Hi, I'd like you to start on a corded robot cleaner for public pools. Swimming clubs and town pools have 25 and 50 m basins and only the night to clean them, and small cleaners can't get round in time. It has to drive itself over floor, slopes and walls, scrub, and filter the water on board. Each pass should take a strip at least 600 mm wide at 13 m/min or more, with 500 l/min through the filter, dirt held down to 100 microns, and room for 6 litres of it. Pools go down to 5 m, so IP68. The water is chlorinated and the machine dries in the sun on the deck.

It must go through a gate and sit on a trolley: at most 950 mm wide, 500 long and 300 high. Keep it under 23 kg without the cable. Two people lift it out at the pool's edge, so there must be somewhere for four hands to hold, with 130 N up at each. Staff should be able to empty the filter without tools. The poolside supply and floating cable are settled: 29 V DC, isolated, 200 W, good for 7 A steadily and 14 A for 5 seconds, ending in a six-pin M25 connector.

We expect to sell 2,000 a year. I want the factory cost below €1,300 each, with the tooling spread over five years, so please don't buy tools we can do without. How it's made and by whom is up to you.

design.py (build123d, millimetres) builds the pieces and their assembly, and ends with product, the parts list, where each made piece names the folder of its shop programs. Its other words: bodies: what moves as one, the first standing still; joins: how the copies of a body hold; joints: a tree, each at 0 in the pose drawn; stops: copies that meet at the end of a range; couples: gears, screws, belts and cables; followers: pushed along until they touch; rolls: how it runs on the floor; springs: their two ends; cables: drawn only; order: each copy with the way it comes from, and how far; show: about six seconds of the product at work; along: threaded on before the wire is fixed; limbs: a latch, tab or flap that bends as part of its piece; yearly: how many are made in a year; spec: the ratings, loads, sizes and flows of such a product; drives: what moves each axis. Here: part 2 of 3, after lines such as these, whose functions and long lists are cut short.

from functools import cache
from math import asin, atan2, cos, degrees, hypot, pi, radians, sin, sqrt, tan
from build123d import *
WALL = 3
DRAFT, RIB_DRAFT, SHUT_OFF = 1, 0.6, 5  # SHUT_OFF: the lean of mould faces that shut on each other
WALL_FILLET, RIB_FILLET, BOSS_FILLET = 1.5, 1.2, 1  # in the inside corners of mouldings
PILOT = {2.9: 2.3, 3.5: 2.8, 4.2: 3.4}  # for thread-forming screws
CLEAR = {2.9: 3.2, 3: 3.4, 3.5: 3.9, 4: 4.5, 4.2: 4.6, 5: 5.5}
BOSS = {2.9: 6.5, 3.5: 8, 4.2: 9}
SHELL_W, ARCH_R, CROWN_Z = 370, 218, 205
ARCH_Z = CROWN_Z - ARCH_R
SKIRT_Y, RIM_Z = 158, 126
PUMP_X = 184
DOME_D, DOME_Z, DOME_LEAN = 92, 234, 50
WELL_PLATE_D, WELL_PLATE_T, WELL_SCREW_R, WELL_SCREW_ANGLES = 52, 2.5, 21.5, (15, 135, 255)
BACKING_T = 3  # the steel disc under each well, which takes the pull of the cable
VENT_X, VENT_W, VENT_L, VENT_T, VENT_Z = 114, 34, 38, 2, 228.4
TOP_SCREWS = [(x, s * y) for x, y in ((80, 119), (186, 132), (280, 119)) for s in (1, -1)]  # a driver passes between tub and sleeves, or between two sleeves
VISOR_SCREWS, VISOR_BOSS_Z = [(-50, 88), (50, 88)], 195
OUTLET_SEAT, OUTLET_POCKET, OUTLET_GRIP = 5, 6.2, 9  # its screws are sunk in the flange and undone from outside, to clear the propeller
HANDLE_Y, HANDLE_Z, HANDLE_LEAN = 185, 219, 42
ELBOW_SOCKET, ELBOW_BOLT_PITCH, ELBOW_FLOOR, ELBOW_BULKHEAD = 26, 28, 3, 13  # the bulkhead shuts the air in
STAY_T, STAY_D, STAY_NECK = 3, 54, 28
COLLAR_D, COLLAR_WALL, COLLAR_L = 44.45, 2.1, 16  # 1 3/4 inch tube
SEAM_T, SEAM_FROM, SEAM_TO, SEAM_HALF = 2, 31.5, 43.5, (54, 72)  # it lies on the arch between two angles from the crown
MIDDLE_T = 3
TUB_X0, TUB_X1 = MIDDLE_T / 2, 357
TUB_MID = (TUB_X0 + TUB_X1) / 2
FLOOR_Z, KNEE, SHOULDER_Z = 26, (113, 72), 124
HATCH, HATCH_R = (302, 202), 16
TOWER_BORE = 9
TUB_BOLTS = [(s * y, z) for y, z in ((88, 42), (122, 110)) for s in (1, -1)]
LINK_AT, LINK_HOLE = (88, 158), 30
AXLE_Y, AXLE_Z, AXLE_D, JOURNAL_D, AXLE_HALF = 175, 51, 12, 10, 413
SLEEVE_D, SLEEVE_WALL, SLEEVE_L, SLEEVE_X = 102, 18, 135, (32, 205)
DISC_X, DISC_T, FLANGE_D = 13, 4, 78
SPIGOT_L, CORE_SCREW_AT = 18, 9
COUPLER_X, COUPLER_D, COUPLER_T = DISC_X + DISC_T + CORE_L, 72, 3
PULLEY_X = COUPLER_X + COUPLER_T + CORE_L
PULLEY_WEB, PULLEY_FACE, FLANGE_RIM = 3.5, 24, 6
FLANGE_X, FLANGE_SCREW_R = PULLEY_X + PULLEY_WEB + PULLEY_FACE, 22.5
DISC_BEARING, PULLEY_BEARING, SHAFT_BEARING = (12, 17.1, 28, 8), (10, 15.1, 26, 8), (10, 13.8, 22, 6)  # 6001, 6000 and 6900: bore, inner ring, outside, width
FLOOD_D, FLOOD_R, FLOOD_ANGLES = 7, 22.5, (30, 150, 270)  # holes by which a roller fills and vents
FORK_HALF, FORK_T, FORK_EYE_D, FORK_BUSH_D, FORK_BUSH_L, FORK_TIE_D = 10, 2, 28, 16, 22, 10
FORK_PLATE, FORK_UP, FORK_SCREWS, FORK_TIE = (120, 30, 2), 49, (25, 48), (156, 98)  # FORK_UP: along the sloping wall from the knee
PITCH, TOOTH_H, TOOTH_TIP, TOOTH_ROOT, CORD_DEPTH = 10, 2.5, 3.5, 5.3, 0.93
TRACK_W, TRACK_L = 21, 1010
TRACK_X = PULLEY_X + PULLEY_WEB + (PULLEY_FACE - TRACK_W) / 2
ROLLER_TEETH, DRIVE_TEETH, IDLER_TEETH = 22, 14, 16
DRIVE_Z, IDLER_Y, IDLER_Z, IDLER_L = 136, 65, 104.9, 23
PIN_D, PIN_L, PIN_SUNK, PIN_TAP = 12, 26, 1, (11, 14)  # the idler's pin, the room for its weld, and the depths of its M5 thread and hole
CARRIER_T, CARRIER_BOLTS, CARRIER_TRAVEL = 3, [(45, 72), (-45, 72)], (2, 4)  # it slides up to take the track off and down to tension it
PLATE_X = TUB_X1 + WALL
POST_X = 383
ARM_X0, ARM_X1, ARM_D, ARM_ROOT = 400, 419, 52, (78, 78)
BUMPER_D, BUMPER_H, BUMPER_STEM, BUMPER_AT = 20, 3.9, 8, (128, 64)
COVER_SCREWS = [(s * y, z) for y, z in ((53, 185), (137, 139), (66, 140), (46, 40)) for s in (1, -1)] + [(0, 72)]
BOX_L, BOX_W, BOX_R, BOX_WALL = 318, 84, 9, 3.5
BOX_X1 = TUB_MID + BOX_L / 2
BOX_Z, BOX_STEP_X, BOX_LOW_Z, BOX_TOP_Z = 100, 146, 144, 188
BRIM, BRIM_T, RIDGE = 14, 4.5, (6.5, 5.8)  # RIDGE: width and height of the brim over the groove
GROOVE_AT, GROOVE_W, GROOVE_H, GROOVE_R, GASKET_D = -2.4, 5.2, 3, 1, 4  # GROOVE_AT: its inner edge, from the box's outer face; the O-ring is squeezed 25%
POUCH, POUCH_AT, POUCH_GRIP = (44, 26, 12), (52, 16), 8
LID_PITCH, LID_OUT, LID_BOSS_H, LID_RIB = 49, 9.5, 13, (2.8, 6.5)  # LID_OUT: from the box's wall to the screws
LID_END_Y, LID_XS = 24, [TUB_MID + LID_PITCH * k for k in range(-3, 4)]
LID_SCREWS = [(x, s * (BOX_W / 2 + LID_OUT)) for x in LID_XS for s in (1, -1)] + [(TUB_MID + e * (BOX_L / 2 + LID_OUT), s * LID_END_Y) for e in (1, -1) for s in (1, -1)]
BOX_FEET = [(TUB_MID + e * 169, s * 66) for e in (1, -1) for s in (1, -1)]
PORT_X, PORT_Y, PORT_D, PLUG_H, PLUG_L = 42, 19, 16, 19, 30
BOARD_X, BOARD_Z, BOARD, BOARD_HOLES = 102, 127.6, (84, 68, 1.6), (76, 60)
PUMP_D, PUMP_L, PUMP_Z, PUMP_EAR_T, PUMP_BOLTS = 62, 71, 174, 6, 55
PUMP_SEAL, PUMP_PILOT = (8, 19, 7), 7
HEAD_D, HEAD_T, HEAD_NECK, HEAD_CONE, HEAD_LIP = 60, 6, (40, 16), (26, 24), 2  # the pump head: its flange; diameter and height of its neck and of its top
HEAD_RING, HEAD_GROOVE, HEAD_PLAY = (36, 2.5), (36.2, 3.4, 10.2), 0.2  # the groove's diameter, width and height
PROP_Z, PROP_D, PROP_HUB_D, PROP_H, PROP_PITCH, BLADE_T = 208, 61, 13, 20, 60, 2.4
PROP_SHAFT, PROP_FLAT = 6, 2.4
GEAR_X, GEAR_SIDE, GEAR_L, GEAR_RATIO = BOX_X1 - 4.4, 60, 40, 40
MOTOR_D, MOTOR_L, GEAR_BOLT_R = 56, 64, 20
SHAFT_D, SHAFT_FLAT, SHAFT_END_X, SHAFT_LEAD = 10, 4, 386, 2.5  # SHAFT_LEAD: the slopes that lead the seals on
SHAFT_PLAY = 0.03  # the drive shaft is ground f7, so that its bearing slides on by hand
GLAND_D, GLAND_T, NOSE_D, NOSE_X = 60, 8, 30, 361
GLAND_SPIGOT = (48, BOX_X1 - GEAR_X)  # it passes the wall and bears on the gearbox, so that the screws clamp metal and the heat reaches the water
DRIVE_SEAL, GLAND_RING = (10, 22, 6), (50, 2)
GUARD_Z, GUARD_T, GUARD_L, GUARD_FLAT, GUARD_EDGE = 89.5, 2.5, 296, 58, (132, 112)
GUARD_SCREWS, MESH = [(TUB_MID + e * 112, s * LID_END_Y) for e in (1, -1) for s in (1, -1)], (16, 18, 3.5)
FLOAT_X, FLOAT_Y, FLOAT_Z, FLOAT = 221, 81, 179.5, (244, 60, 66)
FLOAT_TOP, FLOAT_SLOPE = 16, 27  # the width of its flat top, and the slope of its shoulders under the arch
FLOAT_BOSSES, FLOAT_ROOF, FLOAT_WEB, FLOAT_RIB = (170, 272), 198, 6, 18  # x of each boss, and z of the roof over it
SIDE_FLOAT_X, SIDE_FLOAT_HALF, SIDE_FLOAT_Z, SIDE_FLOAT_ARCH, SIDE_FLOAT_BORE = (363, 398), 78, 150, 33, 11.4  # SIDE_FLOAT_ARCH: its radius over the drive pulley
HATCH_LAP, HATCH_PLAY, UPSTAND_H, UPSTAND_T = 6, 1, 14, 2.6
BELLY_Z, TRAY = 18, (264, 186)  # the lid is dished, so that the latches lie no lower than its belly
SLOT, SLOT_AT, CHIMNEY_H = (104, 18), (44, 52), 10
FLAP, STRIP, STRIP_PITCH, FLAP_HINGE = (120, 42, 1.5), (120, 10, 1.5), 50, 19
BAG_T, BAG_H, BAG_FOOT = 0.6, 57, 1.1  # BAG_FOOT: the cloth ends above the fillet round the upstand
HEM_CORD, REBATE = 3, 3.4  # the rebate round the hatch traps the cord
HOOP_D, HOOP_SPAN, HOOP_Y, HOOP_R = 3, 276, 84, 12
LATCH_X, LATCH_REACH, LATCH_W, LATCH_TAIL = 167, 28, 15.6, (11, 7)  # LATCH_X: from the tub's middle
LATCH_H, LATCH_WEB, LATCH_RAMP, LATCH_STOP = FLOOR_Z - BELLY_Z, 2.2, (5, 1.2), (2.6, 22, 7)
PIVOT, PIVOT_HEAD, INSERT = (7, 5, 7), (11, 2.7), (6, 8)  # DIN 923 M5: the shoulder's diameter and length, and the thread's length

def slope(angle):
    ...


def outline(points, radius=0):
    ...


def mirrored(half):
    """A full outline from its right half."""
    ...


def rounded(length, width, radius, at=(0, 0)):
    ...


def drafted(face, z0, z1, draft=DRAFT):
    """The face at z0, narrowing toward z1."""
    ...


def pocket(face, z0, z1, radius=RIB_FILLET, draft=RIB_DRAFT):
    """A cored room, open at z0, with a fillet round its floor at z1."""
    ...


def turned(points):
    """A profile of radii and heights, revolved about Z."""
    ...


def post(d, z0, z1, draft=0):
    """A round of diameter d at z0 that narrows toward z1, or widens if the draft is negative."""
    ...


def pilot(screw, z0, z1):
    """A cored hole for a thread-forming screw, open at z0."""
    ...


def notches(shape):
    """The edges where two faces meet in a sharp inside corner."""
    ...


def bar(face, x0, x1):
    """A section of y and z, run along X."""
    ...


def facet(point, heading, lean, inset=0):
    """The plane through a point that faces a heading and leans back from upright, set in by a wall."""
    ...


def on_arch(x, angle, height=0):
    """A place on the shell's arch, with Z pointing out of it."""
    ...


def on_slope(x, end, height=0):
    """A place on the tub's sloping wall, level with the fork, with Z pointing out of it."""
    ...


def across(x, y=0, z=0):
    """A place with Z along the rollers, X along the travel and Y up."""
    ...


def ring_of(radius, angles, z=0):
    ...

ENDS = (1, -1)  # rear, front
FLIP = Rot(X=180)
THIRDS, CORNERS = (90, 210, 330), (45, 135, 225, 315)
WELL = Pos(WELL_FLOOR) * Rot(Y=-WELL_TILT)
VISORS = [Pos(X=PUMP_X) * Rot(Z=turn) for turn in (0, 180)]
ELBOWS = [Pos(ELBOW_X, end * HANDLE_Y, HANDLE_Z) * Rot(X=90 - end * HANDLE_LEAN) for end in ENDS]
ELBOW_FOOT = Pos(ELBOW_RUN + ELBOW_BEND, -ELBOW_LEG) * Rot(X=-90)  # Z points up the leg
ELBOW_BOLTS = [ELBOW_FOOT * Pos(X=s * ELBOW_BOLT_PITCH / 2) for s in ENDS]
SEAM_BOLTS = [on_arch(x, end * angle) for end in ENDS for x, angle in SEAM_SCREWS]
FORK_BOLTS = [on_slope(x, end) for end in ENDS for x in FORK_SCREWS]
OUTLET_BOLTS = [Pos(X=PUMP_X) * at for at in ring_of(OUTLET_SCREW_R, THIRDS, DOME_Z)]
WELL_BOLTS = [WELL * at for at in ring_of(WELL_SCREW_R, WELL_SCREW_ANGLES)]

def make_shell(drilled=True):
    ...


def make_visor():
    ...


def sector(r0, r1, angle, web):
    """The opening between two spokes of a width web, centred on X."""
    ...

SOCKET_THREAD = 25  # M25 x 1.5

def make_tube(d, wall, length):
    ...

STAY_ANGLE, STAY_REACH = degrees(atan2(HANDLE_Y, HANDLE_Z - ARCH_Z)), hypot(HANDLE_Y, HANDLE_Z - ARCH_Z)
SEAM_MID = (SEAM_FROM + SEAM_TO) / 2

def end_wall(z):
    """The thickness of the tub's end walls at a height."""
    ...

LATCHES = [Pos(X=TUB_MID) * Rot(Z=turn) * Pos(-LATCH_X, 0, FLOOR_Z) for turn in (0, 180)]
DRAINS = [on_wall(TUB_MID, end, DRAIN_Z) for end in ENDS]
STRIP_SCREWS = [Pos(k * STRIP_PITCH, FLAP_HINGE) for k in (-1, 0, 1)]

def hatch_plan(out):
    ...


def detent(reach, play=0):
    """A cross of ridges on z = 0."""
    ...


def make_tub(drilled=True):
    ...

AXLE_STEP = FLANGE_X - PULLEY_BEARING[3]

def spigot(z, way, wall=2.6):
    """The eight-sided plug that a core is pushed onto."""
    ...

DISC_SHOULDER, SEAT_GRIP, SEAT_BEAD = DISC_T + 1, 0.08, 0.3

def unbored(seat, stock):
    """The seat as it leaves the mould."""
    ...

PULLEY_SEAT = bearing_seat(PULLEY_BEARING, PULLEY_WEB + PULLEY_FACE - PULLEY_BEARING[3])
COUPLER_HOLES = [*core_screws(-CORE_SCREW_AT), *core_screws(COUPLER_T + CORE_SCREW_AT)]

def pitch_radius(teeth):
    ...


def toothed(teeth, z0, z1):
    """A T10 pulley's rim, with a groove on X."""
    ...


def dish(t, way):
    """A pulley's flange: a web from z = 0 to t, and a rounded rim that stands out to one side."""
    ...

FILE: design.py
def make_end_pulley(stock=0):
    (seat, shoulder), top = PULLEY_SEAT[0], PULLEY_SEAT[-1][1]
    with BuildPart() as part:
        add(toothed(ROLLER_TEETH, PULLEY_WEB, top))
        add(post(58, top, PULLEY_WEB, RIB_DRAFT), mode=Mode.SUBTRACT)
        add(dish(PULLEY_WEB, -1))
        add(spigot(0, -1))
        add(post(2 * seat + 5, top, PULLEY_WEB, -RIB_DRAFT))
        with Locations(*ring_of(FLANGE_SCREW_R, THIRDS)):
            add(post(BOSS[2.9], top, PULLEY_WEB, -RIB_DRAFT))
            add(pilot(2.9, top, PULLEY_WEB + 2), mode=Mode.SUBTRACT)
        with Locations(*ring_of(FLOOD_R, FLOOD_ANGLES)):
            add(post(FLOOD_D, 0, PULLEY_WEB), mode=Mode.SUBTRACT)
        add(turned([(0, 0), (AXLE_D / 2 + 0.5, 0), (AXLE_D / 2 + 0.5, 3), (seat - 1.2, 3), (seat - 1, shoulder), *unbored(PULLEY_SEAT, stock), (0, top)]), mode=Mode.SUBTRACT)
    return part.part


def make_pulley_flange():
    with BuildPart() as part:
        add(dish(WALL, 1))
        Hole(PULLEY_BEARING[2] / 2 - 2)
        with Locations(*ring_of(FLANGE_SCREW_R, THIRDS)):
            Hole(CLEAR[2.9] / 2)
        with Locations(*ring_of(FLOOD_R, FLOOD_ANGLES)):
            Hole(FLOOD_D / 2)
    return part.part


def track_runs(out=0):
    """The track's pitch line, or a line outside it: for each wheel its centre, radius, and the headings on which the track arrives and leaves."""
    idler = -pitch_radius(IDLER_TEETH)
    wheels = [((AXLE_Y, AXLE_Z), pitch_radius(ROLLER_TEETH)), ((IDLER_Y, IDLER_Z), idler), ((0, DRIVE_Z), pitch_radius(DRIVE_TEETH)), ((-IDLER_Y, IDLER_Z), idler), ((-AXLE_Y, AXLE_Z), pitch_radius(ROLLER_TEETH))]
    headings = []
    for (a, ra), (b, rb) in zip(wheels, wheels[1:] + wheels[:1]):
        headings.append(atan2(b[1] - a[1], b[0] - a[0]) - asin((rb - ra) / hypot(b[0] - a[0], b[1] - a[1])))
    runs = []
    for (centre, r), arrive, leave in zip(wheels, headings[-1:] + headings, headings):
        wrap = (leave - arrive) % (2 * pi) - (2 * pi if r < 0 else 0)
        runs.append((Vector(centre), r + out, arrive, arrive + wrap))
    return runs


def on_wheel(centre, r, heading):
    return centre + Vector(sin(heading), -cos(heading)) * r


def track_loop(out):
    runs = track_runs(out)
    with BuildSketch() as sketch:
        with BuildLine():
            for (centre, r, arrive, leave), following in zip(runs, runs[1:] + runs[:1]):
                arc = ThreePointArc(*(on_wheel(centre, r, heading) for heading in (arrive, (arrive + leave) / 2, leave)))
                Line(arc @ 1, on_wheel(*following[:3]))
        make_face()
    return sketch.face()


@cache
def track_teeth():
    """Each tooth's place on the pitch line (X along the track, Y into the loop), and the wheel that it lies on."""
    runs, spans = track_runs(), []
    for k, ((centre, r, arrive, leave), following) in enumerate(zip(runs, runs[1:] + runs[:1])):
        spans.append((r * (leave - arrive), k, centre, r, arrive))
        spans.append(((on_wheel(*following[:3]) - on_wheel(centre, r, leave)).length, None, centre, r, leave))
    length = sum(span[0] for span in spans)
    step, teeth, s = length * PITCH / TRACK_L, [], PITCH / 4
    for run, wheel, centre, r, heading in spans:
        while s < run:
            if wheel is None:
                teeth.append((Pos(on_wheel(centre, r, heading)) * Rot(Z=degrees(heading)) * Pos(X=s), None))
            else:
                teeth.append((Pos(on_wheel(centre, r, heading + s / r)) * Rot(Z=degrees(heading + s / r)), wheel))
            s += step
        s -= run
    return teeth


def clocked(wheel):
    """The turn that brings a pulley's grooves onto the track's teeth."""
    lying = [at.position for at, on in track_teeth() if on == wheel]
    reach = lying[len(lying) // 2] - track_runs()[wheel][0]
    return degrees(atan2(reach.Y, reach.X))


def make_track():
    tooth = outline(mirrored([(TOOTH_ROOT / 2 + 0.3, CORD_DEPTH - 0.8), (TOOTH_TIP / 2, CORD_DEPTH + TOOTH_H)]))
    with BuildPart() as part:
        with BuildSketch():
            add(track_loop(CORD_DEPTH))
            add(track_loop(-CORD_DEPTH), mode=Mode.SUBTRACT)
            with Locations(*(at * Rot(Z=turn) for at, _ in track_teeth() for turn in (0, 180))):
                add(tooth)
        extrude(amount=TRACK_W)
    return part.part


DRIVE_PULLEY_X, DRIVE_FLANGE = NOSE_X + 0.7, (52, 2)


def flatted(d, flat, count=1):
    """A round with flats at that distance from its middle."""
    with BuildSketch() as sketch:
        Circle(d / 2)
        with PolarLocations(flat + d / 2, count):
            Rectangle(d, d, mode=Mode.SUBTRACT)
    return sketch.face()


def make_drive_pulley(stock=0):
    """Its bore is broached parallel, so that the flats bear along their whole length."""
    length, room, play = SHAFT_END_X - DRIVE_PULLEY_X, 31.5, 0.05 - 2 * stock
    floor = length - 2.5
    with BuildPart() as part:
        add(post(DRIVE_FLANGE[0], 0, DRIVE_FLANGE[1], 3))
        add(toothed(DRIVE_TEETH, DRIVE_FLANGE[1], length))
        with BuildSketch(mode=Mode.PRIVATE) as window:
            add(sector((SHAFT_D + 5.5) / 2, room / 2, 90, 1.8))
            fillet(window.vertices(), WALL_FILLET + 0.3)
        with PolarLocations(0, 4):
            add(pocket(window.face(), 0, floor), mode=Mode.SUBTRACT)
        add(drafted(flatted(SHAFT_D + play, SHAFT_FLAT + play / 2, 2), 0, length, RIB_DRAFT if stock else 0), mode=Mode.SUBTRACT)
        add(drafted(flatted(SHAFT_D + 1.1, SHAFT_FLAT + 0.55, 2), 0, 1.2, 30), mode=Mode.SUBTRACT)
    return part.part


def make_idler():
    """It meshes with the track's outer teeth, and is parted in the middle."""
    bore, half, draft = PIN_D / 2 + 0.15, IDLER_L / 2, IDLER_L / 2 * slope(RIB_DRAFT)
    rim = pitch_radius(IDLER_TEETH) - CORD_DEPTH - TOOTH_H - 2.9
    with BuildPart() as part:
        add(toothed(IDLER_TEETH, 0, half))
        add(turned([(rim, half), (rim - draft, 1.3), (bore + 2.3 + draft, 1.3), (bore + 2.3, half)]), mode=Mode.SUBTRACT)
        fillet(notches(part.part).filter_by(GeomType.CIRCLE), RIB_FILLET)
        add(turned([(0, 0), (bore, 0), (bore + draft, half - 0.4), (bore + draft + 0.4, half), (0, half)]), mode=Mode.SUBTRACT)
        mirror(about=Plane.XY)
    return part.part


def make_idler_pin():
    thread_end, hole_end = (PIN_L - depth for depth in PIN_TAP)
    return turned([(0, 0), (PIN_D / 2, 0), (PIN_D / 2, PIN_L), (2.5, PIN_L), (2.5, thread_end), (2.1, thread_end), (2.1, hole_end), (0, hole_end - 2.1 * slope(31))])


def make_idler_carrier():
    """Drawn in y and z, with a notch for the drive pulley's flange and an arch over the cover's middle post."""
    up, eye, (bolt_y, bolt_z) = CARRIER_TRAVEL[0], 11, CARRIER_BOLTS[0]
    with BuildPart() as part:
        with BuildSketch() as sketch:
            add(outline(mirrored([(bolt_y + eye, bolt_z - eye), (IDLER_Y + eye, IDLER_Z - 7), (IDLER_Y + eye, IDLER_Z + eye)])))
            with Locations((0, DRIVE_Z - up)):
                Circle(DRIVE_FLANGE[0] / 2 + 1.5, mode=Mode.SUBTRACT)
            with Locations((0, bolt_z - eye)):
                Circle(bolt_y - eye, mode=Mode.SUBTRACT)
            fillet(sketch.vertices(), 4)
            with Locations(*((end * IDLER_Y, IDLER_Z) for end in ENDS)):
                Circle(PIN_D / 2 + 0.1, mode=Mode.SUBTRACT)
            with Locations(*CARRIER_BOLTS):
                Circle(CLEAR[5] / 2, mode=Mode.SUBTRACT)
        extrude(amount=CARRIER_T)
    return part.part


def box_plan(out, radius=None):
    """The motor box's outline at its mouth, grown all round."""
    return rounded(BOX_L + 2 * out, BOX_W + 2 * out, radius or BOX_R + out, (TUB_MID, 0))


@cache
def box_body(inset):
    with BuildPart() as part:
        add(drafted(box_plan(-inset), BOX_Z - bool(inset), BOX_TOP_Z - inset, RIB_DRAFT))
        add(pocket(rounded(200, 200, 5 + inset, (BOX_STEP_X + inset - 99, 0)), BOX_TOP_Z + 1, BOX_LOW_Z - inset, WALL_FILLET + inset, DRAFT), mode=Mode.SUBTRACT)
        fillet(part.edges().group_by(Axis.Z)[-1].sort_by(Axis.X)[0], 6 - inset)
        fillet(part.faces().sort_by(Axis.Z)[-1].edges().sort_by(Axis.X)[-1], 5 - inset)
    return part.part


PUMP_EARS = [(PUMP_X + sx * PUMP_BOLTS / 2, sy * PUMP_BOLTS / 2) for sx in ENDS for sy in ENDS]
BOARD_POSTS = [(BOARD_X + sx * BOARD_HOLES[0] / 2, sy * BOARD_HOLES[1] / 2) for sx in ENDS for sy in ENDS]
PORT = Pos(PORT_X, -PORT_Y, BOX_LOW_Z)
GEAR_BOLTS = ring_of(GEAR_BOLT_R, CORNERS)


def shaft_hole():
    return across(GEAR_X, 0, DRIVE_Z) * post(GLAND_SPIGOT[0] + 0.3, -1, 6)


def make_motor_box():
    roof, low_roof = BOX_TOP_Z - BOX_WALL, BOX_LOW_Z - BOX_WALL
    with BuildPart() as part:
        add(box_body(0))
        add(drafted(box_plan(BRIM, 6), BOX_Z, BOX_Z + BRIM_T))
        add(drafted(box_plan(RIDGE[0]), BOX_Z, BOX_Z + RIDGE[1]))
        fillet(notches(part.part).group_by(Axis.Z)[0], BOSS_FILLET)
        for x in {x for x, _ in BOX_FEET}:
            add(drafted(rounded(BOSS[4.2] + 0.6, 2 * BOX_FEET[0][1] + BOSS[4.2] + 0.6, BOSS[4.2] / 2, (x, 0)), BOX_Z, BOX_Z + BRIM_T))
        with Locations(*BOX_FEET):
            add(post(BOSS[4.2], BOX_Z + 1, BOX_Z + 17, RIB_DRAFT))
        with Locations(*LID_SCREWS):
            add(post(BOSS[3.5], BOX_Z + 1, BOX_Z + LID_BOSS_H, RIB_DRAFT))
        for x in LID_XS:
            add(drafted(rounded(LID_RIB[0], BOX_W + 14, 0, (x, 0)), BOX_Z + 1, BOX_LOW_Z - 8, RIB_DRAFT))
        for side in ENDS:
            add(drafted(rounded(BOX_L + 14, LID_RIB[0], 0, (TUB_MID, side * LID_END_Y)), BOX_Z + 1, BOX_Z + LID_BOSS_H, RIB_DRAFT))
        at_wall = lambda edge: box_plan(0.5).is_inside(((edge @ 0.5).X, (edge @ 0.5).Y))
        fillet([edge for edge in notches(part.part) if at_wall(edge) or edge.length > LID_RIB[0] + 1 and edge.center().Z > BOX_Z + BRIM_T + 1], BOSS_FILLET)
        add(bar(rounded(GLAND_D + 2, GLAND_D + 8, 0, (0, DRIVE_Z - 2)), BOX_X1 - 2, BOX_X1))
        add(box_body(BOX_WALL), mode=Mode.SUBTRACT)
        with Locations(*PUMP_EARS):
            add(post(BOSS[3.5], PUMP_Z, roof + 1, -RIB_DRAFT))
        with Locations(*BOARD_POSTS):
            add(post(BOSS[2.9], BOARD_Z, low_roof + 1, -RIB_DRAFT))
        seat, mouth = (HEAD_NECK[0] + HEAD_PLAY) / 2, PUMP_Z + HEAD_T
        add(Pos(X=PUMP_X) * post(2 * (seat + BOX_WALL), mouth, roof + 1, -DRAFT))
        for side in ENDS:  # two ribs over the gearbox take its torque
            add(drafted(rounded(GEAR_L - 6, 3.2, 0, (GEAR_X - GEAR_L / 2 + 4, side * (GEAR_SIDE / 2 - 7.5))), roof + 1, DRIVE_Z + GEAR_SIDE / 2 + 0.1, RIB_DRAFT))
        fillet([edge for edge in notches(part.part) if any(abs(edge.center().Z - z) < 0.01 for z in (roof, low_roof))], BOSS_FILLET)
        for side in ENDS:  # pads between the gearbox's face and the wall
            low = DRIVE_Z - GEAR_SIDE / 2
            add(bar(rounded(9, roof + 1 - low, 0, (side * 25, (roof + 1 + low) / 2)), GEAR_X, BOX_X1 - 1))
        add(pocket(box_plan(GROOVE_AT + GROOVE_W) - box_plan(GROOVE_AT), BOX_Z, BOX_Z + GROOVE_H, GROOVE_R, 0), mode=Mode.SUBTRACT)
        with Locations(*BOX_FEET):
            add(pilot(4.2, BOX_Z, BOX_Z + 14.5), mode=Mode.SUBTRACT)
        with Locations(*LID_SCREWS):
            add(pilot(3.5, BOX_Z, BOX_Z + LID_BOSS_H - 2), mode=Mode.SUBTRACT)
        with Locations(*PUMP_EARS):
            add(pilot(3.5, PUMP_Z, roof + 0.8), mode=Mode.SUBTRACT)
        with Locations(*BOARD_POSTS):
            add(pilot(2.9, BOARD_Z, low_roof), mode=Mode.SUBTRACT)
        with Locations((PUMP_X, 0)):
            add(turned([(0, mouth), (seat + 0.7, mouth), (seat, mouth + 1.6), (seat, BOX_TOP_Z), (0, BOX_TOP_Z)]), mode=Mode.SUBTRACT)
        add([PORT * post(PORT_D + 0.3, 1, -BOX_WALL - 1), shaft_hole()], mode=Mode.SUBTRACT)
    return part.part


def make_pump_head():
    """It lies on the motor's face with thermal paste, holds both shaft seals, and stands out through the roof into the pump's stream."""
    flange, neck, seat, (top_d, top) = HEAD_D / 2, HEAD_NECK[0] / 2, PUMP_SEAL[1] / 2, HEAD_CONE
    root, low, high = HEAD_GROOVE[0] / 2, HEAD_GROOVE[2] - HEAD_GROOVE[1] / 2, HEAD_GROOVE[2] + HEAD_GROOVE[1] / 2
    return turned([(seat + 0.5, 0), (flange - 0.5, 0), (flange, 0.5), (flange, HEAD_T - 0.5), (flange - 0.5, HEAD_T), (neck, HEAD_T), (neck, low), (root, low), (root, high), (neck, high),
                   (neck, HEAD_NECK[1]), (top_d / 2, top), (seat - 2, top), (seat - 2, top - HEAD_LIP), (seat, top - HEAD_LIP), (seat, 0.5)])


BOX_LID_Z = BOX_Z - BOX_WALL


def make_box_lid():
    """A rib runs under the O-ring all round, and a pair of ribs carries it out to each screw."""
    (thick, deep), ring = LID_RIB, GROOVE_AT + GROOVE_W / 2
    with BuildPart() as part:
        add(drafted(box_plan(-BOX_WALL - 0.3), BOX_Z, BOX_Z + 3))
        add(drafted(box_plan(-BOX_WALL - 2.3), BOX_Z + 3, BOX_Z), mode=Mode.SUBTRACT)
        add(drafted(box_plan(BRIM, 6), BOX_Z, BOX_LID_Z))
        add(drafted(rounded(POUCH[0] + 4, POUCH[1] + 4, 4.5, POUCH_AT), BOX_Z, BOX_Z + POUCH_GRIP))
        add(drafted(rounded(POUCH[0] - 0.2, POUCH[1] - 0.2, 2.5, POUCH_AT), BOX_Z + POUCH_GRIP, BOX_Z), mode=Mode.SUBTRACT)
        add(drafted(box_plan(ring + thick / 2), BOX_LID_Z, BOX_LID_Z - deep))
        add(drafted(box_plan(ring - thick / 2 + 0.2), BOX_LID_Z - deep, BOX_LID_Z), mode=Mode.SUBTRACT)
        for side in ENDS:
            add(drafted(rounded(BOX_L, thick, 0, (TUB_MID, side * LID_END_Y)), BOX_LID_Z, BOX_LID_Z - deep))
        for x in LID_XS:
            add(drafted(rounded(thick, BOX_W, 0, (x, 0)), BOX_LID_Z, BOX_LID_Z - deep))
        with Locations(*(Pos(x, y) * Rot(Z=(0 if x > TUB_MID else 180) if abs(y) == LID_END_Y else 90 if y > 0 else 270) for x, y in LID_SCREWS)):
            for side in ENDS:
                add(drafted(rounded(BRIM - 0.5, 2.4, 0, (BRIM / 2 - LID_OUT - 0.75, side * 5.2)), BOX_LID_Z, BOX_LID_Z - deep))
        with Locations(*GUARD_SCREWS):
            add(post(BOSS[3.5], GUARD_Z, BOX_LID_Z, -DRAFT))
            add(pilot(3.5, GUARD_Z, BOX_LID_Z + 1), mode=Mode.SUBTRACT)
        with Locations(*LID_SCREWS):
            add(post(CLEAR[3.5], BOX_LID_Z - 1, BOX_Z + 1), mode=Mode.SUBTRACT)
    return part.part


NOSE_LIP = 2
SHAFT_BEARING_X = NOSE_X - NOSE_LIP - 2 * DRIVE_SEAL[2] - SHAFT_BEARING[3] - 0.5  # in the dry, behind both seals


def make_seal_housing():
    """Z runs out of the motor box, from the wall's outer face."""
    flange, nose_r, spigot_r, seat = GLAND_D / 2, NOSE_D / 2, GLAND_SPIGOT[0] / 2, DRIVE_SEAL[1] / 2
    back, tip, ring = -GLAND_SPIGOT[1], NOSE_X - BOX_X1, GLAND_RING[0] / 2
    with BuildPart() as part:
        add(turned([(seat + 0.5, back), (spigot_r - 0.5, back), (spigot_r, back + 0.5), (spigot_r, 0), (flange - 0.5, 0), (flange, 0.5), (flange, GLAND_T - 0.5), (flange - 0.5, GLAND_T),
                    (nose_r, GLAND_T), (nose_r, tip - 1), (nose_r - 1, tip), (seat - 2, tip), (seat - 2, tip - NOSE_LIP), (seat, tip - NOSE_LIP), (seat, back + 0.5)]))
        add(turned([(ring - 0.4, 0), (ring + 2.6, 0), (ring + 2.6, 1.5), (ring - 0.4, 1.5)]), mode=Mode.SUBTRACT)
        with Locations(*GEAR_BOLTS):
            add(post(CLEAR[4], back, GLAND_T), mode=Mode.SUBTRACT)
    return part.part


BLADE_SWEEP, BLADE_FOOT, BLADE_RUN_OUT = 84, 1.5, 20


def helicoid(lift, depth, radius=PROP_D / 2 + 1):
    """A blade's left-handed screw surface, thickened along Z."""
    rise = PROP_PITCH * (BLADE_SWEEP + 2 * BLADE_RUN_OUT) / 360
    edges = [Edge.make_helix(PROP_PITCH, rise, r, lefthand=True) for r in (PROP_HUB_D / 2 - 1.5, radius)]
    surface = Face.make_surface_from_curves(*edges)
    return Pos(Z=BLADE_FOOT + lift - PROP_PITCH * BLADE_RUN_OUT / 360) * Rot(Z=BLADE_SWEEP / 2 + BLADE_RUN_OUT) * Solid.extrude(surface, (0, 0, depth))


def under_blade():
    """The room under a blade, where the hub's draft runs the other way. It widens downward from the blade's rim and both its edges."""
    with BuildPart() as room:
        add(post(PROP_D + 0.4, PROP_H, -1, -SHUT_OFF))
        add(post(PROP_HUB_D - 2, -1, PROP_H), mode=Mode.SUBTRACT)
        for side, z in ((1, BLADE_FOOT), (-1, BLADE_FOOT + PROP_PITCH * BLADE_SWEEP / 360)):
            heading = side * (90 + BLADE_SWEEP / 2)
            split(bisect_by=facet((0, 0, z + BLADE_T / 2), heading, SHUT_OFF, -0.1), keep=Keep.BOTTOM)
        add(helicoid(BLADE_T / 2, -2 * PROP_H, PROP_D / 2 + 3), mode=Mode.INTERSECT)
    return room.part


def make_propeller():
    with BuildSketch() as plan:
        add(sector(PROP_HUB_D / 2 - 1, PROP_D / 2, BLADE_SWEEP, 0))
        fillet(plan.vertices().group_by(Axis.X)[-1], 8)
    with BuildPart() as blade:
        extrude(plan.face(), amount=PROP_H, dir=(0, 0, 1))
        add(helicoid(0, BLADE_T), mode=Mode.INTERSECT)
    with BuildPart() as part:
        add(post(PROP_HUB_D, 0, PROP_H, RIB_DRAFT))
        with PolarLocations(0, 3):
            add(blade.part)
            add(post(PROP_HUB_D + 0.3, 0, PROP_H, -RIB_DRAFT) & under_blade())
        add(drafted(flatted(PROP_SHAFT + 0.42, PROP_FLAT + 0.21), 0, PROP_H - WALL, RIB_DRAFT), mode=Mode.SUBTRACT)
        add(post(CLEAR[3], PROP_H - WALL, PROP_H), mode=Mode.SUBTRACT)
    return part.part


def guard_section(top, bottom):
    """The trough between two depths under its upper face."""
    line = [(-GUARD_EDGE[0], GUARD_EDGE[1]), (-GUARD_FLAT, GUARD_Z), (GUARD_FLAT, GUARD_Z), GUARD_EDGE]
    return outline([*((y, z - bottom) for y, z in line), *((y, z - top) for y, z in reversed(line))])


def make_guard():
    step_x, step_y, web = MESH
    cells = [(TUB_MID + (i + 0.5) * step_x, j * step_y) for i in range(-9, 9) for j in range(-6, 7)]
    clear = lambda cell, spots, gap: all(hypot(cell[0] - x, cell[1] - y) > gap for x, y in spots)
    with BuildPart() as part:
        add(bar(guard_section(0, GUARD_T), TUB_MID - GUARD_L / 2, TUB_MID + GUARD_L / 2))
        with BuildSketch(Plane.XY.offset(GUARD_Z - 5)):
            with Locations(*(cell for cell in cells if clear(cell, GUARD_SCREWS, 14) and clear(cell, TOP_SCREWS, 21))):
                Rectangle(step_x - web, step_y - web)
            with Locations(*((x, y + (10 if y > 0 else -10)) for x, y in TOP_SCREWS)):  # notches for the tub's towers
                SlotCenterToCenter(20, TOWER_BORE + 9, rotation=90)
            with Locations(*GUARD_SCREWS):
                Circle(CLEAR[3.5] / 2)
        extrude(amount=40, mode=Mode.SUBTRACT)
    return part.part


def make_float():
    with BuildPart() as part:
        add(drafted(rounded(*FLOAT[:2], 8, (FLOAT_X, 0)), FLOAT_Z - FLOAT[2], FLOAT_Z))
        for end in ENDS:
            split(bisect_by=facet((0, end * FLOAT_TOP / 2, FLOAT_Z), 90 * end, 90 - FLOAT_SLOPE), keep=Keep.BOTTOM)
        fillet(part.edges().filter_by_position(Axis.Z, FLOAT_Z - FLOAT[2] / 3, FLOAT_Z + 1), 6)
        with Locations(*((x, 0) for x in FLOAT_BOSSES)):
            add(post(19, FLOAT_Z - FLOAT[2], FLOAT_Z - FLOAT_WEB, DRAFT), mode=Mode.SUBTRACT)
            add(post(BOSS[4.2] + 0.5, FLOAT_Z, FLOAT_Z - FLOAT_WEB, DRAFT), mode=Mode.SUBTRACT)
    return part.part


def make_side_float():
    """Drawn in y and z, and cut from foam sheet. It grips the side cover's two upper screw wells."""
    with BuildPart() as part:
        with BuildSketch(Plane.XY.offset(SIDE_FLOAT_X[0])):
            with Locations((0, ARCH_Z)):
                Circle(ARCH_R - WALL - 1.5)
            with Locations((0, SIDE_FLOAT_Z + 100)):
                Rectangle(2 * SIDE_FLOAT_HALF, 200, mode=Mode.INTERSECT)
            with Locations((0, DRIVE_Z)):
                Circle(SIDE_FLOAT_ARCH, mode=Mode.SUBTRACT)
            with Locations(*COVER_SCREWS[:2]):
                Circle(SIDE_FLOAT_BORE / 2, mode=Mode.SUBTRACT)
        extrude(amount=SIDE_FLOAT_X[1] - SIDE_FLOAT_X[0])
    return part.part


HEM = -HATCH_PLAY - BAG_T  # the bag's inner face, from the hatch's edge
INTAKES = [Pos(X=TUB_MID) * Rot(Z=turn) * Pos(*SLOT_AT, BELLY_Z + WALL + CHIMNEY_H) for turn in (0, 180)]
HOOPS = [Pos(TUB_MID, end * HOOP_Y, FLOOR_Z) for end in ENDS]
HOOP_GRIP = 14


def tray(inset):
    """The lid's dished middle, or the room in it."""
    out = WALL - inset * sqrt(2)
    return drafted(rounded(TRAY[0] + 2 * out, TRAY[1] + 2 * out, 20 + out, (TUB_MID, 0)), FLOOR_Z, BELLY_Z + inset, 45)


def make_bottom_lid():
    with BuildPart() as part:
        add(drafted(hatch_plan(HEM), FLOOR_Z, FLOOR_Z + UPSTAND_H))
        chamfer(part.faces().sort_by(Axis.Z)[-1].edges(), 1.2)
        add(drafted(hatch_plan(HEM - UPSTAND_T + 0.4), FLOOR_Z + UPSTAND_H, FLOOR_Z), mode=Mode.SUBTRACT)
        add(drafted(hatch_plan(HATCH_LAP), FLOOR_Z, FLOOR_Z - WALL, 3))
        add(tray(0))
        add(tray(WALL), mode=Mode.SUBTRACT)
        fillet(notches(part.part), WALL_FILLET)
        rib = drafted(rounded(HATCH[0] + 2 * HEM - UPSTAND_T, 2.3, 0, (TUB_MID, 0)), BELLY_Z, FLOOR_Z + 6, RIB_DRAFT)
        add([rib & tray(WALL / 2), rib.split(Plane.XY.offset(FLOOR_Z - WALL / 2))])
        with Locations(*INTAKES):
            add(drafted(rounded(SLOT[0] + 5.2, SLOT[1] + 5.2, 5), -CHIMNEY_H, 0))
            add(drafted(rounded(STRIP[0] - 4, 2, 0.9, (0, FLAP_HINGE)), -CHIMNEY_H, 0))
            with Locations(*STRIP_SCREWS):
                add(post(BOSS[2.9], 0, -CHIMNEY_H, -DRAFT))
        with Locations(*HOOPS), GridLocations(HOOP_SPAN, 1, 2, 1):
            add(post(HOOP_D + 4, HOOP_GRIP, 0, -DRAFT))
        fillet(notches(part.part), RIB_FILLET)
        with Locations(*INTAKES):
            add(drafted(rounded(SLOT[0] + 0.4, SLOT[1] + 0.4, 2.6), -CHIMNEY_H - WALL, 0), mode=Mode.SUBTRACT)
            with Locations(*STRIP_SCREWS):
                add(pilot(2.9, 0, -CHIMNEY_H), mode=Mode.SUBTRACT)
        with Locations(*HOOPS), GridLocations(HOOP_SPAN, 1, 2, 1):
            add(turned([(0, 0), (HOOP_D / 2 + 0.05, 0), (HOOP_D / 2 + 0.19, HOOP_GRIP - 1), (HOOP_D / 2 + 0.6, HOOP_GRIP), (0, HOOP_GRIP)]), mode=Mode.SUBTRACT)
    return part.part


def make_flap():
    with BuildPart() as part:
        with BuildSketch():
            with Locations((0, FLAP_HINGE + STRIP[1] / 2 - FLAP[1] / 2)):
                RectangleRounded(*FLAP[:2], 4)
            with Locations(*STRIP_SCREWS):
                Circle(CLEAR[3] / 2, mode=Mode.SUBTRACT)
        extrude(amount=FLAP[2])
    return part.part


def make_flap_strip():
    with BuildPart() as part:
        with BuildSketch():
            with Locations((0, FLAP_HINGE)):
                RectangleRounded(*STRIP[:2], 3)
            with Locations(*STRIP_SCREWS):
                Circle(CLEAR[3] / 2, mode=Mode.SUBTRACT)
        extrude(amount=STRIP[2])
    return part.part


def make_filter_bag():
    """The bag's wall: one strip of cloth, closed by a seam. Seam allowances and the hem's sleeve are not drawn"""
    with BuildPart() as part:
        with BuildSketch(Plane.XY.offset(FLOOR_Z + BAG_FOOT)):
            add(hatch_plan(HEM + BAG_T))
            add(hatch_plan(HEM), mode=Mode.SUBTRACT)
        extrude(amount=BAG_H - BAG_T - BAG_FOOT)
    return part.part


def make_bag_top():
    with BuildPart() as part:
        extrude(hatch_plan(HEM + BAG_T), amount=BAG_T)
    return part.part


def cord_loop(plan, d, z):
    """A round cord laid along a plan's outline."""
    with BuildPart() as part:
        with BuildSketch(Plane.YZ.offset(TUB_MID)):
            with Locations((plan.bounding_box().max.Y, z)):
                Circle(d / 2)
        sweep(path=Pos(Z=z) * plan.outer_wire())
    return part.part


def make_hem_cord():
    return cord_loop(hatch_plan(HEM + BAG_T + HEM_CORD / 2 - 0.05), HEM_CORD, FLOOR_Z + HEM_CORD / 2)


def make_gasket():
    return cord_loop(box_plan(GROOVE_AT + GASKET_D / 2), GASKET_D, BOX_Z + GROOVE_H / 2)


HOOP_H = BAG_H - BAG_T - HOOP_D / 2


def make_hoop():
    with BuildPart() as part:
        with BuildLine() as wire:
            FilletPolyline((-HOOP_SPAN / 2, 0, 0), (-HOOP_SPAN / 2, 0, HOOP_H), (HOOP_SPAN / 2, 0, HOOP_H), (HOOP_SPAN / 2, 0, 0), radius=HOOP_R)
        with BuildSketch():
            with Locations((-HOOP_SPAN / 2, 0)):
                Circle(HOOP_D / 2)
        sweep(path=wire.line)
    return part.part

def make_latch():
    """The hub's upper face is z = 0. The blade's leading edge is a ramp, which draws the lid home against the spring."""
    r, (ramp_w, ramp_h) = LATCH_W / 2, LATCH_RAMP
    with BuildPart() as part:
        add(drafted(rounded(LATCH_REACH + 4, LATCH_W, 4, (LATCH_REACH / 2 - 2, 0)), -LATCH_H, -WALL, RIB_DRAFT).split(Plane.YZ))
        add(bar(outline([(-r - ramp_w, -WALL - 2 * ramp_h), (ramp_w - r, -WALL), (-r - ramp_w, -WALL)]), 0, LATCH_REACH), mode=Mode.SUBTRACT)
        add(drafted(rounded(LATCH_REACH - r - 2.4, LATCH_W - 4.4, 1.8, ((LATCH_REACH + r - 2) / 2, 0)), -LATCH_H, -WALL - 2.8), mode=Mode.SUBTRACT)
        add(drafted(rounded(*LATCH_TAIL, 0, (-LATCH_TAIL[0] / 2, 0)), -LATCH_H, -LATCH_H + 3.5, RIB_DRAFT))
        add(post(LATCH_W - 0.1, -LATCH_H, 0, RIB_DRAFT))
        add(detent(r - 0.4))
        add(post(PIVOT_HEAD[0] + 0.6, -LATCH_H, -LATCH_WEB, DRAFT), mode=Mode.SUBTRACT)
        add(post(PIVOT[0] + 0.2, -LATCH_WEB, 0), mode=Mode.SUBTRACT)
    return part.part


def make_board():
    with BuildPart() as part:
        with BuildSketch():
            RectangleRounded(*BOARD[:2], 2)
            with GridLocations(*BOARD_HOLES, 2, 2):
                Circle(CLEAR[2.9] / 2, mode=Mode.SUBTRACT)
        extrude(amount=BOARD[2])
    return part.part


# Bought units


def make_pump_motor():
    """Its mounting face is z = 0."""
    with BuildPart() as part:
        add(turned([(0, -PUMP_L), (12, -PUMP_L), (13, -PUMP_L + 4), (PUMP_D / 2 - 3, -PUMP_L + 4), (PUMP_D / 2, -PUMP_L + 7), (PUMP_D / 2, -PUMP_EAR_T), (PUMP_D / 2 + 1.5, -PUMP_EAR_T),
                    (PUMP_D / 2 + 1.5, 0), (PUMP_SEAL[1] / 2 - 0.05, 0), (PUMP_SEAL[1] / 2 - 0.05, PUMP_PILOT - 0.5), (PUMP_SEAL[1] / 2 - 0.5, PUMP_PILOT), (0, PUMP_PILOT)]))
        with BuildSketch():
            for turn in CORNERS[:2]:
                SlotCenterToCenter(PUMP_BOLTS * sqrt(2), 10, rotation=turn)
            with GridLocations(PUMP_BOLTS, PUMP_BOLTS, 2, 2):
                Circle(CLEAR[3.5] / 2, mode=Mode.SUBTRACT)
        extrude(amount=-PUMP_EAR_T)
        add(turned([(0, -PUMP_L + 2), (4.05, -PUMP_L + 2), (4.05, -PUMP_L + 12), (20.5, -PUMP_L + 12), (20.5, -9), (4.05, -9), (4.05, 8), (0, 8)]), mode=Mode.SUBTRACT)
    return part.part


PUMP_TIP = PROP_Z + PROP_H - WALL - PUMP_Z


def make_pump_rotor():
    step, r = PROP_Z - PUMP_Z - 1, PUMP_SEAL[0] / 2
    with BuildPart() as part:
        add(turned([(0, -PUMP_L + 2.1), (r, -PUMP_L + 2.1), (r, -PUMP_L + 12.1), (20, -PUMP_L + 12.1), (20, -9.1), (r, -9.1), (r, step - SHAFT_LEAD), (r - 0.8, step), (0, step)]))
        add(drafted(flatted(PROP_SHAFT, PROP_FLAT), step, PUMP_TIP, 0))
        add(post(3, PUMP_TIP, PUMP_TIP - 10), mode=Mode.SUBTRACT)
    return part.part


def make_gearmotor():
    """The gearbox's face is z = 0."""
    with BuildPart() as part:
        add(drafted(rounded(GEAR_SIDE, GEAR_SIDE, 6), 0, -GEAR_L, 0))
        end = -GEAR_L - MOTOR_L
        add(turned([(0, -GEAR_L), (MOTOR_D / 2, -GEAR_L), (MOTOR_D / 2, end + 2), (MOTOR_D / 2 - 2, end), (20, end), (19, end - 7), (0, end - 7)]))
        add(post(DRIVE_SEAL[1] - 0.1, 0, 3.5))
        add(post(SHAFT_D + 0.1, -20, 4), mode=Mode.SUBTRACT)
        with Locations(*GEAR_BOLTS):
            add(post(4, 0, -11), mode=Mode.SUBTRACT)
    return part.part


def make_drive_shaft():
    """A collar stops the bearing; the end and the run-out of the flats slope, so that they don't cut the seals."""
    r, tip, collar, flats = (SHAFT_D - SHAFT_PLAY) / 2, SHAFT_END_X - GEAR_X, SHAFT_BEARING_X - GEAR_X, DRIVE_PULLEY_X - 0.2 - GEAR_X
    with BuildPart() as part:
        add(turned([(0, -19.9), (r, -19.9), (r, 4), (r + 1, 4), (r + 1, collar), (r, collar), (r, tip - SHAFT_LEAD), (r - 0.8, tip), (0, tip)]))
        with BuildSketch(Plane.XZ):
            for side in ENDS:
                add(outline([(side * x, z) for x, z in ((SHAFT_FLAT, flats), (2 * r - SHAFT_FLAT, flats - 2 * SHAFT_LEAD), (2 * r - SHAFT_FLAT, tip), (SHAFT_FLAT, tip))]))
        extrude(amount=r, both=True, mode=Mode.SUBTRACT)
        add(post(4, tip, tip - 13), mode=Mode.SUBTRACT)
    return part.part


def make_lip_seal(bore, outside, width):
    r, o = bore / 2, outside / 2
    return turned([(r + 0.4, 0), (o - 0.4, 0), (o, 0.6), (o, width), (o - 1.4, width), (o - 1.4, 1.6), (r + 2, 1.6), (r + 2, width - 1), (r + 0.6, width - 1), (r - 0.2, width - 2.2), (r + 0.6, 1.6), (r - 0.1, 0.8)])


def make_inner_ring(bore, ring, outside, width):
    return make_tube(ring, (ring - bore) / 2, width)


def make_outer_ring(bore, ring, outside, width):
    r, o = ring / 2 + 0.05, outside / 2
    return turned([(r, 0.3), (o - 2.2, 0.3), (o - 2.2, 0), (o, 0), (o, width), (o - 2.2, width), (o - 2.2, width - 0.3), (r, width - 0.3)])


def make_o_ring(bore, cord):
    with BuildPart() as part:
        Torus((bore + cord) / 2, cord / 2)
    return part.part


SOCKET_H, SOCKET_TAIL = 43, 25  # above and below the well plate
WELL_UNDER = WALL + BACKING_T


def make_supply_socket():
    """The well plate's underside is z = 0. The shoulder bears under the backing, and the tail is moulded over both leads."""
    r, top = SOCKET_THREAD / 2, WELL_PLATE_T + SOCKET_H
    grooves = [p for z in (14, 18, 22) for p in ((r, z), (r - 1, z + 0.8), (r - 1, z + 1.4), (r, z + 2.2))]
    with BuildPart() as part:
        add(turned([(0, -SOCKET_TAIL), (8.5, -SOCKET_TAIL), (11, -WELL_UNDER - 3), (r + 2.5, -WELL_UNDER - 3), (r + 2.5, -WELL_UNDER), (r, -WELL_UNDER), *grooves, (r, 26), (r - 0.5, 27), (r - 0.5, top - 0.5), (r - 1, top), (r - 3, top), (r - 3, top - 18), (0, top - 18)]))
        with PolarLocations(5.5, 6):
            add(post(1.6, top - 18, top - 7))
        with Locations((r - 3, 0, top - 10)):
            Box(2, 2.5, 16)
    return part.part


def make_blanking_plug():
    return turned([(0, -15), (SOCKET_THREAD / 2, -15), (SOCKET_THREAD / 2, 0), (17.5, 0), (17.5, 2), (16.5, 3), (0, 3.5)])


def make_port():
    """The face that bears on the box is z = 0."""
    r = PORT_D / 2
    return turned([(0, -13), (6, -13), (6, -10), (r, -10), (r, 0), (11, 0), (11, 2.5), (7, 2.5), (7, 11), (5, 11), (5, 4), (0, 4)])


def make_plug():
    """An angled plug whose lead leaves along Y."""
    with BuildPart() as part:
        add(turned([(7, 2.5), (10, 2.5), (10, 12), (9, 13), (0, 13), (0, 11), (7, 11)]))
        add(post(9.8, 4.5, 11))
        add(turned([(0, 13), (7.5, 13), (7.5, PLUG_H + 4), (5, PLUG_H + 6.5), (0, PLUG_H + 6.5)]))
        add(Pos(Z=PLUG_H) * Rot(X=-90) * post(11.6, 0, PLUG_L, 2.5))
    return part.part


def make_grommet():
    r = LINK_HOLE / 2
    return turned([(3.5, -1.5), (r + 2, -1.5), (r + 2, 0), (r, 0), (r, MIDDLE_T), (r + 2, MIDDLE_T), (r + 2, MIDDLE_T + 1.5), (3.5, MIDDLE_T + 1.5)])


def make_desiccant():
    with BuildPart() as part:
        Box(*POUCH, align=(Align.CENTER, Align.CENTER, Align.MIN))
        fillet(part.edges(), 2.5)
    return part.part


PAN_HEADS = {2.9: (5.5, 2.4), 3.5: (6.6, 2.9), 4.2: (8, 3.5), 3: (5.6, 2.4), 4: (8, 3.1), 5: (9.5, 3.7)}
BUTTON_HEADS = {3: (5.7, 1.65), 5: (9.5, 2.75)}


@cache
def make_screw(d, length, button=False):
    across_head, high = (BUTTON_HEADS if button else PAN_HEADS)[d]
    tip = (0.1 * d, 0.8 * d) if d in PILOT else (0.38 * d, 0.12 * d)
    with BuildPart() as part:
        with BuildSketch(Plane.XZ):
            with BuildLine():
                side = Polyline((0, high), (0, -length), (tip[0], -length), (d / 2, tip[1] - length), (d / 2, 0), (across_head / 2, 0), (across_head / 2, high * (0.15 if button else 0.45)))
                crown = Line((0, high), (across_head * (0.2 if button else 0.28), high))
                RadiusArc(crown @ 1, side @ 1, across_head * (0.55 if button else 0.3))
            make_face()
        revolve(axis=Axis.Z)
        with BuildSketch(Plane.XY.offset(high)):
            if button:
                RegularPolygon(0.3 * d, 6, major_radius=False)
            else:
                Rectangle(0.9 * d, 0.2 * d)
                Rectangle(0.2 * d, 0.9 * d)
        extrude(amount=-0.55 * high, mode=Mode.SUBTRACT)
    return part.part


def make_latch_insert():
    return turned([(2.5, 0), (INSERT[0] / 2, 0), (INSERT[0] / 2, -INSERT[1]), (2.5, -INSERT[1])])


def make_latch_screw():
    """Its head bears at z = 0."""
    (d, shoulder, threaded), (head, high) = PIVOT, PIVOT_HEAD
    with BuildPart() as part:
        add(turned([(0, -shoulder - threaded), (2, -shoulder - threaded), (2.5, 0.5 - shoulder - threaded), (2.5, -shoulder), (d / 2, -shoulder), (d / 2, 0), (head / 2, 0), (head / 2, high - 0.4), (head / 2 - 0.4, high), (0, high)]))
        with Locations((0, 0, high)):
            Box(head, 1.2, 2.6, mode=Mode.SUBTRACT)
    return part.part


@cache
def make_nut(d, flats, high, collar=0):
    with BuildPart() as part:
        with BuildSketch():
            RegularPolygon(flats / 2, 6, major_radius=False)
        extrude(amount=high)
        add(turned([(0, 0), (flats / 2, 0), (flats * 0.58, flats * 0.05), (flats * 0.58, high - flats * 0.05), (flats / 2, high), (0, high)]), mode=Mode.INTERSECT)
        if collar:
            add(post(0.94 * flats, high, high + collar, 15))
        Hole(d / 2)
    return part.part


def make_washer(bore, outside, t):
    return make_tube(outside, (outside - bore) / 2, t)


# Where the copies stand. Each list holds the right half's copies, then the left half's.


def both(*places):
    return [half * at for half in (Location(), Rot(Z=180)) for at in places]


def under(spots, z):
    """Places for screws that are driven upward."""
    return [Pos(x, y, z) * FLIP for x, y in spots]


def behind(places, depth):
    """The far side of a wall, for nuts."""
    return [at * Pos(Z=-depth) * FLIP for at in places]


def on_roller(x, end):
    return across(x, end * AXLE_Y, AXLE_Z) * Rot(Z=clocked(0 if end > 0 else 4))


def on_drive(x):
    return across(x, 0, DRIVE_Z) * Rot(Z=clocked(2))


def on_idlers(x):
    return both(*(across(x, end * IDLER_Y, IDLER_Z) for end in ENDS))


def on_rollers(*spots):
    return both(*(on_roller(0, end) * at for end in ENDS for at in spots))


HOME = both(Location())
FLAPS = [*INTAKES, *DRAINS]
FLAP_PACK, PIN_END = FLAP[2] + STRIP[2], PLATE_X + PIN_SUNK + PIN_L
BIG_WASHER, PULLEY_WASHER, BONDED_SEAL = (5.3, 15, 1.2), (4.3, 12, 1), (4.5, 7, 1)
LATCH_SPRING = (7.2, 10, PIVOT[1] - LATCH_WEB)
tub_face = lambda z: end_wall(z - 4)  # where a nut or a head first touches the drafted wall
PLACES = {
    "Shell": HOME, "Tub": HOME, "Motor box": HOME, "Box lid": HOME, "Guard": HOME, "Bottom lid": HOME, "Filter bag": HOME, "Hem cord": HOME, "Gasket": HOME,
    "Bag top": both(Pos(Z=FLOOR_Z + BAG_H - BAG_T)),
    "Visor": both(*VISORS),
    "Visor screw": both(*(at * spot for at in VISORS for spot in under(VISOR_SCREWS, VISOR_BOSS_Z - WALL))),
    "Outlet": both(Pos(PUMP_X, 0, DOME_Z)),
    "Outlet screw": both(*(at * Pos(Z=OUTLET_SEAT) for at in OUTLET_BOLTS)),
    "Vent plate": both(Pos(VENT_X, 0, VENT_Z)),
    "Well plate": both(WELL),
    "Well screw": both(*(at * Pos(Z=WELL_PLATE_T) for at in WELL_BOLTS)),
    "Well backing": both(WELL * Pos(Z=-WELL_UNDER)),
    "Supply socket": [WELL],
    "Socket nut": [WELL * Pos(Z=WELL_PLATE_T) * Rot(Z=WELL_SCREW_ANGLES[0] + 30)],
    "Blanking plug": [Rot(Z=180) * WELL * Pos(Z=WELL_PLATE_T)],
    "Blanking nut": [Rot(Z=180) * WELL * Pos(Z=-WELL_UNDER) * FLIP],
    "Pegged elbow": both(*ELBOWS), "Bored elbow": both(*ELBOWS),
    "Nut bar": both(*(at * ELBOW_FOOT * Pos(Z=ELBOW_FLOOR + 0.07) for at in ELBOWS)),
    "Elbow washer": both(*behind([at * bolt for at in ELBOWS for bolt in ELBOW_BOLTS], WALL)),
    "Elbow screw": both(*behind([at * bolt for at in ELBOWS for bolt in ELBOW_BOLTS], WALL + BIG_WASHER[2])),
    "Handle tube": both(*(across(STAY_T / 2, end * HANDLE_Y, HANDLE_Z) for end in ENDS)),
    "Collar": both(*(across(x, HANDLE_Y, HANDLE_Z) for x in (STAY_T / 2, -STAY_T / 2 - COLLAR_L))),
    "Stay": both(across(-STAY_T / 2, HANDLE_Y, HANDLE_Z) * Rot(Z=-STAY_ANGLE)),
    "Seam plate": both(on_arch(0, SEAM_MID)),
    "Seam screw": both(*(at * Pos(Z=SEAM_T) for at in SEAM_BOLTS)),
    "Seam nut": both(*behind(SEAM_BOLTS, WALL + 0.04)),
    "Float": both(*(Pos(Y=end * FLOAT_Y) for end in ENDS)),
    "Float washer": both(*under([(x, end * FLOAT_Y) for x in FLOAT_BOSSES for end in ENDS], FLOAT_Z - FLOAT_WEB)),
    "Float screw": both(*under([(x, end * FLOAT_Y) for x in FLOAT_BOSSES for end in ENDS], FLOAT_Z - FLOAT_WEB - BIG_WASHER[2])),
    "Shell screw": both(*under(TOP_SCREWS, RIM_Z - WALL)),
    "Middle plate": [across(-MIDDLE_T / 2)],
    "Grommet": [across(-MIDDLE_T / 2, *LINK_AT)],
    "Middle bolt": [across(TUB_X0 + tub_face(z), y, z) for y, z in TUB_BOLTS],
    "Middle nut": [across(-TUB_X0 - tub_face(z), y, z) * FLIP for y, z in TUB_BOLTS],
    "Fork plate": both(on_slope(0, 1)),
    "Fork arm": both(*(across(x, AXLE_Y, AXLE_Z) for x in (-FORK_HALF, FORK_HALF - FORK_T))),
    "Fork bush": both(across(-FORK_BUSH_L / 2, AXLE_Y, AXLE_Z)),
    "Fork tie": both(across(FORK_T - FORK_HALF, *FORK_TIE)),
    "Fork screw": both(*(at * Pos(Z=FORK_PLATE[2]) for at in FORK_BOLTS)),
    "Fork nut": both(*behind(FORK_BOLTS, WALL)),
    "Side plate": both(across(TUB_X1)),
    "Side bolt": both(*(across(PLATE_X, y, z) for y, z in TUB_BOLTS)),
    "Side nut": both(*(across(TUB_X1 - tub_face(z), y, z) * FLIP for y, z in TUB_BOLTS)),
    "Side cover": both(across(0)),
    "Side float": both(across(0)),
    "Cover screw": both(*(across(POST_X + WALL, y, z) for y, z in COVER_SCREWS)),
    "Bumper": both(*(across(ARM_X1, end * BUMPER_AT[0], BUMPER_AT[1]) for end in ENDS)),
    "Axle": both(across(0, AXLE_Y, AXLE_Z)),
    "Spacer": on_rollers(Pos(Z=FLANGE_X)),
    "End disc": on_rollers(Pos(Z=DISC_X)),
    "Disc bearing inner": on_rollers(Pos(Z=DISC_X + DISC_SHOULDER)), "Disc bearing outer": on_rollers(Pos(Z=DISC_X + DISC_SHOULDER)),
    "Core": on_rollers(Pos(Z=COUPLER_X) * FLIP, Pos(Z=COUPLER_X + COUPLER_T)),
    "Roller float": on_rollers(Pos(Z=COUPLER_X - SPIGOT_L - 0.5) * FLIP, Pos(Z=COUPLER_X + COUPLER_T + SPIGOT_L + 0.5)),
    "Core screw": on_rollers(*(Pos(Z=COUPLER_X) * at for at in COUPLER_HOLES)),
    "Sleeve": on_rollers(*(Pos(Z=x) for x in SLEEVE_X)),
    "Coupler": on_rollers(Pos(Z=COUPLER_X)),
    "End pulley": on_rollers(Pos(Z=PULLEY_X)),
    "Pulley bearing inner": on_rollers(Pos(Z=AXLE_STEP)), "Pulley bearing outer": on_rollers(Pos(Z=AXLE_STEP)),
    "Pulley flange": on_rollers(Pos(Z=FLANGE_X)),
    "Flange screw": on_rollers(*ring_of(FLANGE_SCREW_R, THIRDS, FLANGE_X + WALL)),
    "Track": both(across(TRACK_X)),
    "Drive pulley": both(on_drive(DRIVE_PULLEY_X)),
    "Pulley washer": both(on_drive(SHAFT_END_X)), "Pulley screw": both(on_drive(SHAFT_END_X + PULLEY_WASHER[2])),
    "Idler carrier": both(across(PLATE_X)),
    "Carrier bolt": both(*(across(PLATE_X + CARRIER_T, y, z) for y, z in CARRIER_BOLTS)),
    "Carrier washer": both(*(across(TUB_X1 - end_wall(z - BIG_WASHER[1] / 2), y, z) * FLIP for y, z in CARRIER_BOLTS)),
    "Carrier nut": both(*(across(TUB_X1 - end_wall(z - BIG_WASHER[1] / 2) - BIG_WASHER[2], y, z) * FLIP for y, z in CARRIER_BOLTS)),
    "Idler pin": on_idlers(PIN_END - PIN_L),
    "Idler": both(*(across((PLATE_X + CARRIER_T + PIN_END) / 2, end * IDLER_Y, IDLER_Z) * Rot(Z=clocked(2 - end)) for end in ENDS)),
    "Idler washer": on_idlers(PIN_END), "Idler screw": on_idlers(PIN_END + BIG_WASHER[2]),
    "Gearmotor": both(across(GEAR_X, 0, DRIVE_Z)), "Drive shaft": both(on_drive(GEAR_X)),
    "Seal housing": both(across(BOX_X1, 0, DRIVE_Z)),
    "Housing ring": both(across(BOX_X1 + 0.75, 0, DRIVE_Z)),
    "Drive seal": both(*(across(NOSE_X - NOSE_LIP - k * DRIVE_SEAL[2], 0, DRIVE_Z) for k in (1, 2))),
    "Shaft bearing inner": both(on_drive(SHAFT_BEARING_X)), "Shaft bearing outer": both(on_drive(SHAFT_BEARING_X)),
    "Sealing washer": both(*(across(BOX_X1 + GLAND_T, 0, DRIVE_Z) * at for at in GEAR_BOLTS)),
    "Gearmotor screw": both(*(across(BOX_X1 + GLAND_T + BONDED_SEAL[2], 0, DRIVE_Z) * at for at in GEAR_BOLTS)),
    "Pump motor": both(Pos(PUMP_X, 0, PUMP_Z)), "Pump rotor": both(Pos(PUMP_X, 0, PUMP_Z)),
    "Pump head": both(Pos(PUMP_X, 0, PUMP_Z)), "Head ring": both(Pos(PUMP_X, 0, PUMP_Z + HEAD_GROOVE[2])),
    "Pump seal": both(*(Pos(PUMP_X, 0, PUMP_Z + HEAD_CONE[1] - HEAD_LIP - k * PUMP_SEAL[2]) for k in (1, 2))),
    "Pump screw": both(*under(PUMP_EARS, PUMP_Z - PUMP_EAR_T)),
    "Propeller": both(Pos(PUMP_X, 0, PROP_Z)), "Propeller screw": both(Pos(PUMP_X, 0, PROP_Z + PROP_H)),
    "Board": both(Pos(BOARD_X, 0, BOARD_Z) * FLIP),
    "Board screw": both(*under(BOARD_POSTS, BOARD_Z - BOARD[2])),
    "Port": both(PORT), "Port nut": both(*behind([PORT], BOX_WALL)), "Plug": both(PORT * Rot(Z=180)),
    "Desiccant": both(Pos(*POUCH_AT, BOX_Z)),
    "Lid screw": both(*under(LID_SCREWS, BOX_LID_Z)),
    "Guard screw": both(*under(GUARD_SCREWS, GUARD_Z - GUARD_T)),
    "Box screw": both(*under(BOX_FEET, BOX_Z - WALL)),
    "Flap": both(*FLAPS), "Flap strip": both(*(at * Pos(Z=FLAP[2]) for at in FLAPS)),
    "Intake screw": both(*(at * spot * Pos(Z=FLAP_PACK) for at in INTAKES for spot in STRIP_SCREWS)),
    "Drain screw": both(*(at * spot * Pos(Z=FLAP_PACK) for at in DRAINS for spot in STRIP_SCREWS)),
    "Drain nut": both(*behind([at * spot for at in DRAINS for spot in STRIP_SCREWS], WALL + 0.03)),
    "Hoop": both(*HOOPS),
    "Latch": both(*LATCHES),
    "Latch washer": both(*behind(LATCHES, LATCH_WEB)),
    "Latch screw": both(*behind(LATCHES, PIVOT[1])),
    "Latch insert": both(*behind(LATCHES, 0)),
}


def placed(name, piece):
    return [piece.moved(at) for at in PLACES[name]]


if __name__ == "__main__":
    lock_nut_3, lock_nut_5, big_washer = make_nut(3, 5.5, 2.4, 1.6), make_nut(5, 8, 4.7, 1.5), make_washer(*BIG_WASHER)
    assembly = Compound(children=[
        *placed("Shell", make_shell()),  # Shell
        *placed("Tub", make_tub()),  # Tub
        *placed("Motor box", make_motor_box()),  # Motor box
        *placed("Box lid", make_box_lid()),  # Box lid
        *placed("Guard", make_guard()),  # Guard
        *placed("Bottom lid", make_bottom_lid()),  # Bottom lid
        *placed("Filter bag", make_filter_bag()),  # Filter bag
        *placed("Bag top", make_bag_top()),  # Bag top
        *placed("Hem cord", make_hem_cord()),  # Hem cord
        *placed("Visor", make_visor()),  # Visor
        *placed("Visor screw", make_screw(3.5, 13)),  # Visor screw
